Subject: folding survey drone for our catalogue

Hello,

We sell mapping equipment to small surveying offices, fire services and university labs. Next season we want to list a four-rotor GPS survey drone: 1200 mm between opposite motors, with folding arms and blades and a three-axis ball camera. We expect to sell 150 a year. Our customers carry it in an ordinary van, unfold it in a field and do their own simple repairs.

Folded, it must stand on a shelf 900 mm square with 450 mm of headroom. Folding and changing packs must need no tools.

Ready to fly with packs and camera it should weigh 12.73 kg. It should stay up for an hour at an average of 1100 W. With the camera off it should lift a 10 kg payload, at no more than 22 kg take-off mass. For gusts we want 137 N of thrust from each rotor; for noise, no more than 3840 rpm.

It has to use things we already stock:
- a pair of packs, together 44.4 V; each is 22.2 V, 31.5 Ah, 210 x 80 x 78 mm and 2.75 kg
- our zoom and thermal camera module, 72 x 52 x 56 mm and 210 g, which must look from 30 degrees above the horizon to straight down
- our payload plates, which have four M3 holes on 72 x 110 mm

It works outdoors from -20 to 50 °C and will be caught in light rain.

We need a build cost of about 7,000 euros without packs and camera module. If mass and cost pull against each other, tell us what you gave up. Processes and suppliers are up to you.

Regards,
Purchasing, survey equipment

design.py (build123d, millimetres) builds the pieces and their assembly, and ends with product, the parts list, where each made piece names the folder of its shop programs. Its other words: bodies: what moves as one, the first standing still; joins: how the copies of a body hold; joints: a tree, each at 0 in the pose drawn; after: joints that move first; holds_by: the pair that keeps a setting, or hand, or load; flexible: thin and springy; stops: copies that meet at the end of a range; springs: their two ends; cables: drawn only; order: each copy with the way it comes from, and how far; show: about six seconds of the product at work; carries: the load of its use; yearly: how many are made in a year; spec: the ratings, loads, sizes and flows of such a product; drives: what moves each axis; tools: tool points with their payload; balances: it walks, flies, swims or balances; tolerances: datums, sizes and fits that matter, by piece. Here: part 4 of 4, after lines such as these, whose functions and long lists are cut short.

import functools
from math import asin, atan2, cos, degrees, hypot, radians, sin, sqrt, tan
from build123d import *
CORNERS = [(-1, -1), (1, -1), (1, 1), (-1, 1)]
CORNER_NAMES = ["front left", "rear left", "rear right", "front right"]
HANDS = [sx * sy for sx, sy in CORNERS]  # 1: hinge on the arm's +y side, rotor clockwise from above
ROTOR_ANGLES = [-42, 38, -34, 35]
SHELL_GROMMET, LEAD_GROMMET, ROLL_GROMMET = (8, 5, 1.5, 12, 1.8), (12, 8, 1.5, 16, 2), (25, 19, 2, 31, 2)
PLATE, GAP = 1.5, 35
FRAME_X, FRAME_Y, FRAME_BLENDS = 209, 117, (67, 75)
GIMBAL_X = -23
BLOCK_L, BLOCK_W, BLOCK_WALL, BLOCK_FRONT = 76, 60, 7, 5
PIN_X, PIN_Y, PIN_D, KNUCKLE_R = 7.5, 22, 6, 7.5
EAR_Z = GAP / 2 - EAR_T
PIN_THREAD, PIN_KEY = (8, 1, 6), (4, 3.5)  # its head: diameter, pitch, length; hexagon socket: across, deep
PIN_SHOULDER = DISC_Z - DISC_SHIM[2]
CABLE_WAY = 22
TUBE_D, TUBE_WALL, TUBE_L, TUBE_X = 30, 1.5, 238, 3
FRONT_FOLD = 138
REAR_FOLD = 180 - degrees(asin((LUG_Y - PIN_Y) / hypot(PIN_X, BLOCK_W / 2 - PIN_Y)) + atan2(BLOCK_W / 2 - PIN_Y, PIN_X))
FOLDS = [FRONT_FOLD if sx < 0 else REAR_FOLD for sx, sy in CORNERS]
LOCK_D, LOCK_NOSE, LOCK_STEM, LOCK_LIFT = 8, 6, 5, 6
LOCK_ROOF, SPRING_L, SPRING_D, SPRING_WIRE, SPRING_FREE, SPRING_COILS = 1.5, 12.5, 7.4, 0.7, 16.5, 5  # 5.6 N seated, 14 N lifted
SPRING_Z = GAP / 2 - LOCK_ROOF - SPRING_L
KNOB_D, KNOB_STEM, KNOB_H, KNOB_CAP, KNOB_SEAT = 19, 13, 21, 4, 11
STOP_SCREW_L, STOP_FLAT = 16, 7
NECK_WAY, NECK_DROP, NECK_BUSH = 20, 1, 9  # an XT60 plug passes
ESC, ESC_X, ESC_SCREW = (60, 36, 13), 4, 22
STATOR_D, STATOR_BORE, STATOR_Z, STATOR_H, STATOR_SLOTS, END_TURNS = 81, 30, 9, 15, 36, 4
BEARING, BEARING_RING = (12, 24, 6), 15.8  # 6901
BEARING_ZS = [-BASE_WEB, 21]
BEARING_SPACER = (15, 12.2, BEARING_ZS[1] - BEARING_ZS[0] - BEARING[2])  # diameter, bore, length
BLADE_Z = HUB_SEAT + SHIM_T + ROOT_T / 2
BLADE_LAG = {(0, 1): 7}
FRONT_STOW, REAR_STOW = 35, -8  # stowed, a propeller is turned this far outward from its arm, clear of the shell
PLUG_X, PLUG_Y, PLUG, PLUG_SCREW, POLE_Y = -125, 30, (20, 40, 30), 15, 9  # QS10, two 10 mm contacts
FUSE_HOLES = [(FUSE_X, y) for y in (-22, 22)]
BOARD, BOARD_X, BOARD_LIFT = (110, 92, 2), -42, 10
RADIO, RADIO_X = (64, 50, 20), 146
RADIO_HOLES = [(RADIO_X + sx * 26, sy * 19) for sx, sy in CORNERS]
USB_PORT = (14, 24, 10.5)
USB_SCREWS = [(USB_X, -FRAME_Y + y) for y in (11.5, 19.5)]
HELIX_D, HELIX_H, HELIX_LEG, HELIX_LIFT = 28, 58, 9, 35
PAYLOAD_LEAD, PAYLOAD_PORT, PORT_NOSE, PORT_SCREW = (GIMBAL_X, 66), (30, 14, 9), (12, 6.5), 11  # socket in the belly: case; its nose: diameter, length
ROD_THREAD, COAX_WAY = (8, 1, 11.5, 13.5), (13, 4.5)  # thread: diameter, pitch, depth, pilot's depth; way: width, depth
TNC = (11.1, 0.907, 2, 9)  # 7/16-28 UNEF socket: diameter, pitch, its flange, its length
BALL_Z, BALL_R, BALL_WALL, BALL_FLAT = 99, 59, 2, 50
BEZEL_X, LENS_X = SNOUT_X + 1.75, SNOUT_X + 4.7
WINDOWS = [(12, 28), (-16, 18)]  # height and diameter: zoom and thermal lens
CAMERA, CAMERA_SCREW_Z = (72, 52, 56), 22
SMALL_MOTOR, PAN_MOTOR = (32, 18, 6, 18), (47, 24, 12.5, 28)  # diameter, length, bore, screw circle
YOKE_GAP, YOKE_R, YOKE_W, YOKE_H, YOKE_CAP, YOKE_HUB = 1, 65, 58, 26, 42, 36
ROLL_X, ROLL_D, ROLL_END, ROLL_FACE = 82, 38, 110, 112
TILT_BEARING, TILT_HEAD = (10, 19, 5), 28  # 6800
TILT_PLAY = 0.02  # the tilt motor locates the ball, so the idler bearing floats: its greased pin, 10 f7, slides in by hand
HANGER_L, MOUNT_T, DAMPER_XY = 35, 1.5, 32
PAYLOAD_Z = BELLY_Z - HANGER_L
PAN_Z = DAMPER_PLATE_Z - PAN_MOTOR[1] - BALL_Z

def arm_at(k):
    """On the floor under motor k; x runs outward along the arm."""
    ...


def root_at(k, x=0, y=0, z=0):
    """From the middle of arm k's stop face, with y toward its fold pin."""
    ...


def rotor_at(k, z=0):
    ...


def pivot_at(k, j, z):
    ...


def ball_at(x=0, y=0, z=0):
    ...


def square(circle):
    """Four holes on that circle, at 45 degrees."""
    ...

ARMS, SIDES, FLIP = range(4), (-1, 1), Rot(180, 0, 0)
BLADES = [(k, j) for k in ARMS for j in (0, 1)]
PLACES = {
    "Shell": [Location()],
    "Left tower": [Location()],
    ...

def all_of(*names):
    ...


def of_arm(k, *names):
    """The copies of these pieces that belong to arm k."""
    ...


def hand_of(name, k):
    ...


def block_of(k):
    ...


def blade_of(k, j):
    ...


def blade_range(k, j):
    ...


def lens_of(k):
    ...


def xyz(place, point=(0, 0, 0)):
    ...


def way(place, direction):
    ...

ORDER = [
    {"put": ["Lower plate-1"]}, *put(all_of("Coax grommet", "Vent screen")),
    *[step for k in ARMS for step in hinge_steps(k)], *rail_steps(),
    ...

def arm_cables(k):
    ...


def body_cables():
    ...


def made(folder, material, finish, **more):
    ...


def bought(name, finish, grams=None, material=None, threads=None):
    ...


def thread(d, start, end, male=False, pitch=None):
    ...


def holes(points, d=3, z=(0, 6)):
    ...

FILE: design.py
def standoff(length, metal, finish, grams, material):
    ends = [thread(3, (0, 0, 0), (0, 0, 9)), thread(3, (0, 0, length), (0, 0, length + 6), True)]
    return bought(f"hexagon standoff M3 x {length}, male-female, {metal}, {PATCH}", finish, grams, material, ends)


def spacer(length):
    return bought(f"aluminium round spacer M3 x {length}, threaded, outside 6", BLACK, round(0.06 * length, 1), "aluminium 6061-T6", [thread(3, (0, 0, 0), (0, 0, length))])


def screw(size, finish="stainless steel", lock="thread lock"):
    """Screws that touch plastics are locked by a nylon patch."""
    return {"bought": f"{size}, {lock}" if lock else size, "finish": finish}


def grommet(size, grams, kind="rubber"):
    hole, bore, panel = size[:3]
    return {**bought(f"{kind} grommet for {'an' if hole == 8 else 'a'} {hole} mm hole, {hole} x {bore}, {panel} mm panel", "black rubber", grams, "rubber EPDM"), "flexible": True}


def cable_bush(hole, length, grams):
    return bought(f"rubber push-in cable bush for a {hole} mm hole, {length} mm wall", "black rubber", grams, "rubber EPDM")


def gimbal_motor(name, motor, d, grams):
    return [bought(name, BLACK, grams * share, "aluminium, steel and copper", holes(square(motor[3]), d, z)) for share, z in ((0.6, (0, 5.5)), (0.4, (motor[1], motor[1] - 4.2)))]


AL, BLACK, MATT, WHITE, DARK, STEEL = "aluminium 7075-T6", "#1c1d20 anodised aluminium", "#1c1d20 paint", "#eef1f4 paint", "#17181a plastic", "blackened steel"
MOTOR = "frameless brushless outrunner motor 8115, 36 slots, 42 magnets, 125 KV, 44.4 V, 55 A, 90 A for 30 s, sensorless"
PAN_UNIT = gimbal_motor("brushless gimbal motor 4108, 12 V, 0.25 N m, hollow shaft, with magnetic encoder", PAN_MOTOR, 3, 110)
SMALL_UNIT = gimbal_motor("brushless gimbal motor 2806, 12 V, 0.05 N m, hollow shaft, with magnetic encoder", SMALL_MOTOR, 2.5, 45)
PATCH = "nylon patch"
LAMINATE = "carbon fibre and epoxy", "#26282c plastic"  # glass outer plies keep the carbon off the aluminium
SLIP_RING_NAME = "capsule slip ring 12 mm, 18 ways, 2 A, flanged"
PLUG_NAME = "anti-spark battery connector QS10, 180 A lasting, 300 A peak, keyed, with pull tab"
PORT_NAME = "keyed push-pull connector, 8 poles, 3 A, panel socket and angled plug"
CATCH_NAME = "stainless D-ring screw M3 x 10, head 12 x 4, with a sprung fold-flat ring"
BLADE_NAME = "carbon folding propeller blade 30 x 11, {}, steel-bushed eye, sold in balanced pairs"
STOW_TURNS = [FRONT_STOW if sx < 0 else REAR_STOW for sx, sy in CORNERS]
STOWED = [((degrees(atan2(*way(arm_at(k), (1, 0, 0))[1::-1])) - HANDS[k] * STOW_TURNS[k] + 90 - ROTOR_ANGLES[k]) * -HANDS[k]) % 360 for k in ARMS]  # turns each hub across its arm
STOW = [{f"{name} blade {j + 1}": 90 * HANDS[k] * (1 - 2 * j) + BLADE_LAG.get((k, j), 0) for j in (0, 1)} for k, name in enumerate(CORNER_NAMES)]  # both blades point outward
FLANK = [1, 0, 3, 2]  # the other arm on the same side


def before_folding(k):
    """Both propellers of that flank are stowed and the lock is lifted; a rear arm follows the front one."""
    pose = {joint: angle for i in (k, FLANK[k]) for joint, angle in {f"{CORNER_NAMES[i]} rotor": STOWED[i], **STOW[i]}.items()}
    front = {f"{CORNER_NAMES[FLANK[k]]} lock": LOCK_LIFT, f"{CORNER_NAMES[FLANK[k]]} fold": FRONT_FOLD} if CORNERS[k][0] > 0 else {}
    return {**pose, f"{CORNER_NAMES[k]} lock": LOCK_LIFT, **front}


product = {
    "name": "GPS quadcopter survey drone",
    "yearly": 150,
    "pieces": {
        "Shell": made("shell", "ASA", WHITE),
        "Left tower": made("left_tower", "resin", WHITE),
        "Right tower": made("right_tower", "resin", WHITE),
        "Vent": bought("push-in breather vent for a 4.2 mm hole", "black rubber", 0.2, "silicone"),
        "Grommet": grommet(SHELL_GROMMET, 0.5),
        "Grommet sleeve": made("grommet_sleeve", AL, BLACK),
        "Shell screw": screw("ISO7380 M4x12", STEEL, PATCH),
        "Hatch": made("hatch", "ASA", WHITE),
        "Hatch frame": made("hatch_frame", "ASA", "white plastic"),
        "Hatch gasket": made("hatch_gasket", "foam", "black rubber"),
        "Rivet nut": bought("blind rivet nut M3, flat head, sheet 0.5-2, aluminium", "aluminium", 0.4, "aluminium 5052-H32", [thread(3, (0, 0, -4.5), (0, 0, -8.2))]),
        "Hatch thumb screw": bought(CATCH_NAME, STEEL, 3.8, "stainless steel 304", [thread(3, (0, 0, 0), (0, 0, -10), True)]),
        "Hatch screw ring": bought(CATCH_NAME, STEEL, 1, "stainless steel 304"),
        "Lower plate": made("lower_plate", *LAMINATE),
        "Vent screen": bought("self-adhesive vent screen 66 x 30, water-repellent polyester mesh", "black fabric", 0.3, "fabric"),
        "Upper plate": made("upper_plate", *LAMINATE),
        "Side rail": made("side_rail", AL, BLACK),
        "End rail": made("end_rail", AL, BLACK),
        "Inner rail": made("inner_rail", AL, BLACK),
        "Top screw": screw("ISO7380 M3x8"),
        "Battery tray": made("battery_tray", *LAMINATE),
        "Tray screw": screw("ISO7380 M3x8"),
        "Belly screw": screw("ISO7380 M3x8"),
        **{f"Hinge block {letter}": made(f"hinge_block_{letter.lower()}", AL, BLACK, threads=[
            thread(PIN_THREAD[0], (PIN_X, HANDS[k] * PIN_Y, -GAP / 2), (PIN_X, HANDS[k] * PIN_Y, -EAR_Z), pitch=PIN_THREAD[1])]) for k, letter in enumerate("ABCD")},
        "Block dowel": {"bought": "ISO2338 3x6", "finish": "stainless steel"},
        "Arm socket A": made("arm_socket_a", AL, BLACK, threads=[thread(3, (PIN_X, -PIN_Y - STOP_FLAT, 0), (PIN_X, -PIN_Y - LOCK_D / 2, 0))]),
        "Arm socket B": made("arm_socket_b", AL, BLACK, threads=[thread(3, (PIN_X, PIN_Y + STOP_FLAT, 0), (PIN_X, PIN_Y + LOCK_D / 2, 0))]),
        "Fold pin": made("fold_pin", "stainless steel 420", "stainless steel", threads=[  # set to its friction and left with medium thread lock
            thread(PIN_THREAD[0], (0, 0, PIN_SHOULDER - PIN_THREAD[2]), (0, 0, PIN_SHOULDER), True, PIN_THREAD[1])]),
        "Fold bush": bought("plain bush 6 x 8 x 8, plastic", "grey plastic", 0.3, "acetal (POM)"),
        "Friction washer": bought("friction washer 6.2 x 15 x 1, resin-bonded fibre lining", "#2b2622 plastic", 0.3, "bakelite"),
        "Disc spring": {**bought("disc spring DIN 2093 A, 12.5 x 6.2 x 0.7, 660 N, stainless", "stainless steel", 0.5, "stainless spring steel 301"), "flexible": True},
        "Disc shim": bought("support washer DIN 988, 6 x 12 x 1, hardened stainless", "stainless steel", 0.7, "stainless steel 420"),
        "Block bush": cable_bush(CABLE_WAY, BLOCK_FRONT, 0.7),
        "Socket bush": cable_bush(CABLE_WAY, TUBE_X, 0.5),
        "Cable tie": bought("black nylon cable tie, 3.6 wide, 180 N, pulled tight round leads and plate", DARK, 0.3, "PA6"),
        "Lock pin": made("lock_pin", "stainless steel 420", "stainless steel", threads=[thread(4, (0, 0, GAP / 2 + KNOB_H), (0, 0, GAP / 2 + KNOB_SEAT + 1.6), True)]),
        "Lock spring": made("lock_spring", "stainless steel 304", "stainless steel"),
        "Lock knob": made("lock_knob", "aluminium 6061-T6", BLACK, threads=holes([(0, 0)], 4, (KNOB_SEAT, KNOB_H))),  # run on to the pin's shoulder with medium thread lock
        "Lock stop screw": screw("ISO4762 M3x16"),
        "Lock stop nut": {"bought": "ISO4032 M3", "finish": "stainless steel"},
        "Arm tube": bought("roll-wrapped carbon tube 30 x 27, 238 long, glass outer ply at the ends, with two key holes", "#26282c plastic", 50, "carbon fibre and epoxy"),
        "Tube key screw": screw("ISO7380 M3x4", STEEL),
        "Socket clamp screw": screw("ISO4762 M3x12"),
        "Mount clamp screw": screw("ISO4762 M3x12"),
        "Motor mount": made("motor_mount", AL, BLACK),
        "Neck bush": cable_bush(NECK_WAY, NECK_BUSH, 0.7),
        "Speed controller": bought("brushless speed controller 80 A, 14S 60 V, potted, opto input, with current telemetry and 5 V lamp output", BLACK, 65, "aluminium and potting", holes([(-ESC_SCREW, 0), (ESC_SCREW, 0)])),
        "Controller screw": screw("ISO7380 M3x6"),
        "Controller plug": bought("keyed plug XT60 with signal pins, 60 A", "yellow plastic", 4, "PA6"),
        "Lamp plug": bought("keyed latching plug, 2 poles, 1.25 pitch, 1 A", "white plastic", 0.1, "PA6"),
        "Lamp board": made("lamp_board", "FR4", "white plastic"),
        "Red lamp lens": made("lamp_lens", "PC", "#f0202a plastic"),
        "Green lamp lens": made("lamp_lens", "PC", "#20f080 plastic"),
        "Lamp screw": screw("ISO7380 M3x8", lock=PATCH),
        "Motor base": made("motor_base", AL, BLACK),
        "Motor screw": screw("ISO4762 M4x16"),
        "Phase lead grommet": grommet(LEAD_GROMMET, 0.9),
        "Phase plug": bought("keyed three-pole motor plug, 4 mm contacts, 90 A peak", "yellow plastic", 5, "PA6"),
        "Motor stator": bought(MOTOR, "copper", 225, "electrical steel and copper"),
        "Motor bearing outer ring": {"bought": "BEARING 6901"},
        "Motor bearing inner ring": {"bought": "BEARING 6901"},
        "Bearing spacer": made("bearing_spacer", AL, "aluminium"),
        "Motor shaft": made("motor_shaft", "stainless steel 303", "stainless steel"),
        "Motor bell": made("motor_bell", AL, BLACK),
        "Motor magnet ring": bought(MOTOR, "steel", 85, "steel and neodymium"),
        "Shaft washer": bought("large washer M5, 5.3 x 15 x 1.2, ISO 7093", "stainless steel", 1.4, "stainless steel 304"),
        "Shaft screw": screw("ISO7380 M5x10"),
        "Propeller hub": made("propeller_hub", AL, BLACK),
        "Hub screw": screw("ISO4762 M3x10"),
        "Hub cap": made("hub_cap", AL, BLACK),
        "Hub cap screw": screw("ISO7380 M3x10", STEEL),
        "Propeller blade CW": bought(BLADE_NAME.format("clockwise"), "#22252b plastic", 55, "carbon fibre and epoxy"),
        "Propeller blade CCW": bought(BLADE_NAME.format("anticlockwise"), "#22252b plastic", 55, "carbon fibre and epoxy"),
        "Pivot washer": bought("ptfe washer M6, 6.4 x 16 x 1, black", DARK, 0.4, "PTFE"),
        "Wave washer": {**bought("light wave spring washer 6.4 x 12, three waves, 1.5 free, 40 N at 0.7", "stainless steel", 0.2, "stainless spring steel 301"), "flexible": True},
        "Pivot bolt": bought("shoulder screw 6 x 16, M5, ISO 7379, hardened stainless, thread lock, 2.5 N m", STEEL, 7.3, "stainless steel 420", [thread(5, (0, 0, -2.4), (0, 0, -9.5), True)]),
        "Leg bracket": made("leg_bracket", AL, BLACK),
        "Bracket screw": screw("ISO4762 M3x14"),
        "Leg cheek": made("leg_cheek", *LAMINATE),
        "Cheek screw": screw("ISO7380 M4x12", STEEL),
        "Leg spacer 12": spacer(12),
        "Leg spacer 16": spacer(16),
        "Leg spacer 20": spacer(20),
        "Leg spacer 22": spacer(22),
        "Leg spacer 26": spacer(26),
        "Spacer screw": screw("ISO7380 M3x6"),
        "Foot": made("foot", "rubber EPDM", "black rubber"),
        "Leg antenna": bought("2.4 GHz whip antenna with SMA plug and clip", DARK, 6, "ABS"),
        "Board spacer": spacer(BOARD_LIFT),
        "Spacer foot screw": screw("ISO7380 M3x6"),
        "Power board": made("power_board", "FR4", "green plastic"),
        "Board screw": screw("ISO7380 M3x6"),
        "Flight controller pad": made("pilot_pad", "foam", "black rubber"),
        "Flight controller": bought("flight controller 5 V 2.5 W, with two supply inputs, gyros, accelerometers, compass and barometer", "orange plastic", 60, "ABS"),
        "Link radio": bought("video and data link radio 12 V 8 W, finned case", "aluminium", 85, "aluminium 6061-T6", holes([(x - RADIO_X, y) for x, y in RADIO_HOLES])),
        "Control receiver": bought("radio control receiver 5 V 0.5 W", DARK, 8, "ABS"),
        "USB port": bought("USB-C extension socket, two M3 holes", DARK, 5, "ABS", holes([(0, y + FRAME_Y - USB_PORT[1] / 2) for x, y in USB_SCREWS])),
        "Main fuse": bought("bolt-down fuse MIDI 200 A 58 V, in a covered holder with two M3 holes", DARK, 35, "PA6 and copper", holes([(0, y) for x, y in FUSE_HOLES])),
        "Unit screw": screw("ISO7380 M3x6", lock=PATCH),
        "Button spacer": bought("aluminium spacer ring 12.2 x 14 x 3", "aluminium", 0.3, "aluminium 6061-T6"),
        "Arming button": bought("raised stainless push button, M12 x 0.75, latching, 2 A, with plug-in leads", "stainless steel", 8, "stainless steel 304", [thread(12, (0, 0, 0), (0, 0, -12), True, 0.75)]),
        "Coax grommet": grommet(SHELL_GROMMET, 0.5),
        "Antenna block": made("antenna_block", AL, BLACK),
        "Antenna block screw": screw("ISO7380 M3x8"),
        "Antenna cover": made("antenna_cover", AL, BLACK),
        "Antenna cover screw": screw("ISO7380 M2.5x5"),
        "Antenna socket": bought("TNC bulkhead socket, M8 x 1 stud, with coaxial lead and snap-on MMCX plug, nylon patch", "nickel", 9, "brass C360",
                                 [thread(ROD_THREAD[0], (0, 0, 0), (0, 0, -10), True, ROD_THREAD[1]), thread(TNC[0], (0, 0, TNC[2]), (0, 0, sum(TNC[2:])), True, TNC[1])]),
        "Rod antenna": bought("rod antenna 1.4 GHz, 260 mm, with knuckle and TNC plug", DARK, 28, "ABS", [thread(TNC[0], (0, 0, TNC[2] + 1), (0, 0, sum(TNC[2:])), pitch=TNC[1])]),
        "GNSS receiver": bought("RTK GNSS receiver 5 V 1 W, with two antenna inputs, compass and CAN port", DARK, 25, "ABS"),
        "GNSS standoff": standoff(HELIX_LIFT, "aluminium", BLACK, 2.5, "aluminium 6061-T6"),
        "GNSS antenna": bought("helical GNSS antenna 28 x 58", DARK, 18, "ABS", holes([(-HELIX_LEG, 0), (HELIX_LEG, 0)], 3, (0, 7))),
        "Pack stop": bought("conical rubber buffer 12 x 22, tapped M3 insert", "black rubber", 3, "rubber EPDM", [thread(3, (0, 0, 0), (0, 0, 8))]),
        "Post screw": screw("ISO7380 M3x8", lock=PATCH),
        "Battery socket": bought(PLUG_NAME, "yellow plastic", 34, "PA6", holes([(-PLUG_SCREW, 0), (PLUG_SCREW, 0)], 3, (0, -5))),
        "Battery socket screw": screw("ISO7380 M3x6", lock=PATCH),
        "Battery plug": bought(PLUG_NAME, "yellow plastic", 36, "PA6"),
        "Battery pad": made("battery_pad", "foam", "black rubber"),
        "Battery": bought("lithium polymer battery 6S 22.2 V 31.5 Ah, with protection board, thermistor and lifting handle", "#2a4d8f plastic", 2750, "lithium polymer cells"),
        "Battery strap": bought("hook-and-loop cinch strap 20 x 750, with a buckle", "black fabric", 14, "fabric"),
        "Payload socket": bought(PORT_NAME, DARK, 7, "PA6", holes([(-PORT_SCREW, 0), (PORT_SCREW, 0)])),
        "Payload plug": bought(PORT_NAME, DARK, 5, "PA6"),
        "Payload hanger": standoff(HANGER_L, "stainless A2-70", "blackened steel", 7.1, "stainless steel 304"),
        "Payload plate": made("payload_plate", AL, BLACK),
        "Payload screw": screw("ISO7380 M3x8"),
        "Damper": {**bought("hollow gimbal damping ball 17 x 15 for 8 mm holes, 1.5 N/mm", "black rubber", 1.6, "silicone"), "flexible": True},
        "Damper plate": made("damper_plate", AL, BLACK),
        "Gimbal controller": bought("three-axis gimbal controller 12 V 10 W", DARK, 15, "ABS"),
        "Pan stator": PAN_UNIT[0],
        "Pan rotor": PAN_UNIT[1],
        "Slip ring": bought(SLIP_RING_NAME, DARK, 7, "ABS"),
        "Slip ring rotor": bought(SLIP_RING_NAME, DARK, 2, "ABS"),
        "Pan stator screw": screw("ISO7380 M3x6"),
        "Pan rotor screw": screw("ISO7380 M3x6", lock=PATCH),
        "Pan arm": made("pan_arm", "ASA", MATT),
        "Roll cap": grommet(ROLL_GROMMET, 3, "closed rubber"),
        "Gimbal stator": SMALL_UNIT[0],
        "Gimbal rotor": SMALL_UNIT[1],
        "Gimbal stator screw": screw("ISO7380 M2.5x6", STEEL, PATCH),
        "Gimbal rotor screw": screw("ISO7380 M2.5x6", STEEL, PATCH),
        "Yoke": made("yoke", "ASA", MATT),
        "Tilt pin": made("tilt_pin", "aluminium 6061-T6", BLACK),
        "Tilt pin screw": screw("TAPPING 2.2x6.5", STEEL, None),
        "Tilt bearing outer ring": {"bought": "BEARING 6800"},
        "Tilt bearing inner ring": {"bought": "BEARING 6800"},
        "Ball left half": made("ball_left", "PC", MATT),
        "Ball right half": made("ball_right", "PC", MATT),
        "Camera": bought("zoom and thermal camera module 12 V 6 W, with inertial sensor", BLACK, 210, "aluminium and glass", [thread(3, (0, sy * CAMERA[1] / 2, sz * CAMERA_SCREW_Z), (0, sy * (CAMERA[1] / 2 - 6.5), sz * CAMERA_SCREW_Z)) for sy, sz in CORNERS]),
        "Camera screw": screw("ISO4762 M3x8", STEEL, PATCH),
        "Bezel": made("bezel", "aluminium 5052-H32", BLACK),
        "Zoom window": bought("coated glass window 32 x 1", "clear", 2, "glass"),
        "Thermal window": bought("germanium window 22 x 1", "#3a3f4a glass", 2, "glass"),
    },
    "bodies": {
        "frame": ["Lower plate-1"],
        **{f"{name} arm": [hand_of("Arm socket", k), lens_of(k), *of_arm(
            k, "Fold bush", "Disc spring", "Disc shim", "Lock spring", "Lock stop screw", "Lock stop nut", "Arm tube", "Tube key screw", "Socket clamp screw", "Mount clamp screw", "Motor mount",
            "Speed controller", "Controller plug", "Lamp plug", "Phase plug", "Controller screw",
            "Lamp board", "Lamp screw", "Motor base", "Motor screw", "Motor stator", "Motor bearing outer ring", "Phase lead grommet", "Neck bush", "Socket bush")] for k, name in enumerate(CORNER_NAMES)},
        **{f"{name} lock": of_arm(k, "Lock pin", "Lock knob") for k, name in enumerate(CORNER_NAMES)},
        **{f"{name} rotor": of_arm(k, "Motor bell", "Motor shaft", "Motor magnet ring", "Motor bearing inner ring", "Bearing spacer", "Shaft washer", "Shaft screw", "Propeller hub", "Hub screw",
                                   "Hub cap", "Hub cap screw", "Pivot washer", "Wave washer", "Pivot bolt") for k, name in enumerate(CORNER_NAMES)},
        **{f"{CORNER_NAMES[k]} blade {j + 1}": [blade_of(k, j)] for k, j in BLADES},
        "hatch ring": ["Hatch screw ring-1"],
        "pan arm": [*all_of("Pan arm", "Pan rotor", "Pan rotor screw", "Roll cap", "Slip ring rotor"), "Gimbal stator-1", *all_of("Gimbal stator screw")[:4]],
        "yoke": all_of("Yoke", "Gimbal rotor", "Gimbal rotor screw", "Tilt pin", "Tilt pin screw", "Tilt bearing inner ring"),
        "camera": [*all_of("Camera", "Ball left half", "Ball right half", "Camera screw", "Bezel", "Zoom window", "Thermal window", "Tilt bearing outer ring"),
                   "Gimbal stator-2", *all_of("Gimbal stator screw")[4:]],
    },
    "joins": [
        *[[a, b, "glue"] for a, b in (
            ("Left tower-1", "Shell-1"), ("Right tower-1", "Shell-1"), ("Hatch frame-1", "Hatch-1"), ("Slip ring-1", "Damper plate-1"), ("Slip ring rotor-1", "Pan arm-1"),
            ("Zoom window-1", "Bezel-1"), ("Thermal window-1", "Bezel-1"), ("Bezel-1", "Ball right half-1"), ("Tilt bearing outer ring-1", "Ball left half-1"))],
        *[[a, b, "glue"] for a, b in (  # self-adhesive foam and double-sided tape, which peel off
            ("Hatch gasket-1", "Hatch-1"), ("Battery pad-1", "Battery tray-1"), ("Flight controller pad-1", "Lower plate-1"), ("Flight controller-1", "Flight controller pad-1"),
            ("Control receiver-1", "Lower plate-1"), ("GNSS receiver-1", "Upper plate-1"), ("Gimbal controller-1", "Damper plate-1"))],
        *[[screen, "Lower plate-1", "glue"] for screen in all_of("Vent screen")],
        ["Rivet nut-1", "Shell-1", "crimp"], ["Leg antenna-1", "Leg spacer 20-2", "clamp"],
        *[[pack, strap, "tie"] for pack in all_of("Battery") for strap in all_of("Battery strap")],  # hook-and-loop, opened for each change of packs
        *[[tie, "Lower plate-1", "tie"] for tie in all_of("Cable tie")],
        *[join for k in ARMS for one in [lambda name: of_arm(k, name)[0]] for join in (
            *[[bush, hand_of("Arm socket", k), "press"] for bush in of_arm(k, "Fold bush")],
            [one("Arm tube"), hand_of("Arm socket", k), "clamp"], [one("Arm tube"), one("Motor mount"), "clamp"],
            *[[dowel, block_of(k), "press"] for dowel in of_arm(k, "Block dowel")], *[[one(plug), one("Speed controller"), "press"] for plug in ("Controller plug", "Lamp plug")],
            [one("Motor stator"), one("Motor base"), "glue"], [one("Motor magnet ring"), one("Motor bell"), "glue"], [one("Motor shaft"), one("Motor bell"), "press"],
            *[[ring, one("Motor base"), "press"] for ring in of_arm(k, "Motor bearing outer ring")],
            *[[ring, one("Motor shaft"), "press"] for ring in of_arm(k, "Motor bearing inner ring")], [one("Foot"), one("Leg spacer 12"), "press"],
            [one("Neck bush"), one("Motor mount"), "press"], [one("Block bush"), block_of(k), "press"], [one("Socket bush"), hand_of("Arm socket", k), "press"])],
    ],
    "joints": [
        *[joint for k, name in enumerate(CORNER_NAMES) for joint in (
            {"name": f"{name} fold", "type": "hinge", "on": "frame", "moves": f"{name} arm", "at": xyz(root_at(k, PIN_X, PIN_Y)), "axis": [0, 0, HANDS[k]], "range": [0, FOLDS[k]],
             "after": before_folding(k), "holds_by": [*of_arm(k, "Friction washer"), hand_of("Arm socket", k)]},  # locked when spread; folded, its friction holds it
            {"name": f"{name} lock", "type": "slide", "on": f"{name} arm", "moves": f"{name} lock", "at": xyz(root_at(k, PIN_X, -PIN_Y)), "axis": [0, 0, 1], "range": [0, LOCK_LIFT]},
            {"name": f"{name} rotor", "type": "hinge", "on": f"{name} arm", "moves": f"{name} rotor", "at": xyz(rotor_at(k, STATOR_Z)), "axis": [0, 0, -HANDS[k]]})],
        *[{"name": f"{CORNER_NAMES[k]} blade {j + 1}", "type": "hinge", "on": f"{CORNER_NAMES[k]} rotor", "moves": f"{CORNER_NAMES[k]} blade {j + 1}", "at": xyz(pivot_at(k, j, BLADE_Z)),
           "axis": [0, 0, -HANDS[k]], "range": blade_range(k, j), "holds_by": [of_arm(k, "Wave washer")[j], blade_of(k, j)]} for k, j in BLADES],
        {"name": "hatch ring", "type": "hinge", "on": "frame", "moves": "hatch ring", "at": xyz(PLACES["Hatch screw ring"][0]), "axis": [0, -1, 0], "range": [0, 90],
         "holds_by": all_of("Hatch thumb screw", "Hatch screw ring")},
        {"name": "gimbal pan", "type": "hinge", "on": "frame", "moves": "pan arm", "at": xyz(ball_at(z=PAN_Z + PAN_MOTOR[1] / 2)), "axis": [0, 0, 1], "range": [-300, 300]},
        {"name": "gimbal roll", "type": "hinge", "on": "pan arm", "moves": "yoke", "at": xyz(ball_at(ROLL_X + SMALL_MOTOR[1] / 2)), "axis": [1, 0, 0], "range": [-45, 45]},
        {"name": "gimbal tilt", "type": "hinge", "on": "yoke", "moves": "camera", "at": xyz(ball_at()), "axis": [0, -1, 0], "range": [-45, 95]},
    ],
    "stops": [stop for k, name in enumerate(CORNER_NAMES) for stop in (
        *[{"joint": f"{name} fold", "at": at, "between": [hand_of("Arm socket", k), block_of(k)]} for at in (0, FOLDS[k])],
        {"joint": f"{name} lock", "at": 0, "between": [*of_arm(k, "Lock knob"), hand_of("Arm socket", k)]},
        {"joint": f"{name} lock", "at": LOCK_LIFT, "between": of_arm(k, "Lock pin", "Lock stop screw")},
        *[{"joint": f"{name} blade {j + 1}", "at": at, "between": [blade_of(k, j), *of_arm(k, "Propeller hub")]} for j in (0, 1) for at in blade_range(k, j)])],
    "springs": [{"copy": of_arm(k, "Lock spring")[0], "from": [f"{name} lock", xyz(root_at(k, PIN_X, -PIN_Y, SPRING_Z))],
                 "to": [f"{name} arm", xyz(root_at(k, PIN_X, -PIN_Y, SPRING_Z + SPRING_L))]} for k, name in enumerate(CORNER_NAMES)],
    "drives": [
        *[{"joint": f"{name} rotor", "by": of_arm(k, "Motor stator", "Motor magnet ring"), "rated": 3, "peak": 5, "speed": 3840 * 6, "brake": False} for k, name in enumerate(CORNER_NAMES)],
        {"joint": "gimbal pan", "by": ["Pan stator-1", "Pan rotor-1"], "rated": 0.25, "peak": 0.4, "speed": 120, "brake": False},
        {"joint": "gimbal roll", "by": ["Gimbal stator-1", "Gimbal rotor-1"], "rated": 0.05, "peak": 0.08, "speed": 120, "brake": False},
        {"joint": "gimbal tilt", "by": ["Gimbal rotor-2", "Gimbal stator-2"], "rated": 0.05, "peak": 0.08, "speed": 120, "brake": False},
    ],
    "tools": [{"on": "Payload plate-1", "at": [GIMBAL_X, 0, PAYLOAD_Z - MOUNT_T], "payload_kg": 10}, {"on": "Camera-1", "at": xyz(ball_at(LENS_X, 0, WINDOWS[0][0])), "payload_kg": 0}],
    "balances": True,
    # 44.4 V: two 22.2 V packs in series through their anti-spark plugs and the 200 A main fuse, and by 8 AWG to the power board's 250 A terminals;
    #   28 A in a hover, 61 A with the full payload, 220 A in full thrust; after 5 s of it the flight controller holds each motor to 3 N m, 39 A.
    #   Each rotor: XT60 on the board, a 12 AWG pair through hinge and tube to an XT60 in its 80 A controller, and a three-pole plug with 14 AWG phase leads to the stator;
    #   throttle, enable and current telemetry by the white lead from the flight controller; the controller's 5 V output feeds the lamp board, 160 mA.
    # 12 V, three times 1 A: from fused converters on the power board to the link radio, and by the payload socket to the camera and the gimbal controller; this drives the pan, roll and tilt
    #   motors and reads their encoders and the camera through the slip ring and the hollow shafts; the white lead takes video and commands to the radio.
    # 5 V, twice 1 A: from two converters with their own fuses to the flight controller's two inputs, the first with the pack voltage signal;
    #   the flight controller feeds the GNSS receiver, the control receiver and the USB port.
    # Heading: from the compass in the GNSS receiver, away from the motor leads; its CAN lead also carries position and RTK corrections.
    # Stop: either 5 V rail feeds the four controllers' opto inputs through the latching button and the flight controller's passive output rail, so the button cuts the drives
    #   whatever the processor does; the radio's disarm command takes the throttle signal away; pulling a pack's plug isolates the aircraft.
    "cables": [*[lead for k in ARMS for lead in arm_cables(k)], *body_cables()],
    "order": ORDER,
    "show": [
        {"move": {**{f"{name} rotor": 720 for name in CORNER_NAMES}, "gimbal tilt": 90, "gimbal pan": 60}, "seconds": 1.2, "steady": True},
        {"light": True, "seconds": 0.2},
        {"move": {**{f"{name} rotor": 1800 for name in CORNER_NAMES}, "gimbal tilt": 20, "gimbal pan": -120, "gimbal roll": 25}, "seconds": 1.5, "steady": True},
        {"move": {**{f"{name} rotor": 2160 + STOWED[k] for k, name in enumerate(CORNER_NAMES)}, "gimbal tilt": 0, "gimbal pan": 0, "gimbal roll": 0}, "seconds": 1},
        {"move": {**{joint: angle for stow in STOW for joint, angle in stow.items()}, **{f"{name} lock": LOCK_LIFT for name in CORNER_NAMES}}, "seconds": 0.8},
        {"move": {"front left fold": FRONT_FOLD, "front right fold": FRONT_FOLD}, "seconds": 0.8},
        {"move": {"rear left fold": REAR_FOLD, "rear right fold": REAR_FOLD}, "seconds": 0.7},
    ],
    "tolerances": {
        "Motor shaft": {"features": [{"at": [BEARING[0] / 2, 0, STATOR_Z], "size": [0, 0.009], "ra": 0.4}]},  # k5, whose lower limit is a micron over
        "Motor base": {"features": [{"at": [(BEARING[1] - 0.01) / 2, 0, z + BEARING[2] / 2], "size": "JS7"} for z in BEARING_ZS]},  # M7 on the bearing's 24
        "Bearing spacer": {"datums": [[7, 0, 0]], "features": [{"at": [7, 0, BEARING_SPACER[2]], "place": 0.02}]},
        "Tilt pin": {"features": [{"at": [(TILT_BEARING[0] - TILT_PLAY) / 2, 0, BALL_FLAT - YOKE_W], "size": "js7"}]},  # f7 on the bearing's 10
        "together": [["Propeller hub", "Hub cap"]],
    },
    "carries": [{"on": ["Payload plate-1"], "newtons": 100}],  # the gimbal leaves with this plate, by four screws and a plug; another payload comes on a plate of the same pattern
    "spec": {
        "grams": 12730,
        "volts": 44.4, "watts": 1100, "run_hours": 1, "celsius": [-20, 50], "use": "outdoor", "rpm": 3840,
        "loads": [{"on": f"Motor base-{k + 1}", "newtons": 137, "way": [0, 0, 1], "at": xyz(rotor_at(k))} for k in ARMS],
    },
}
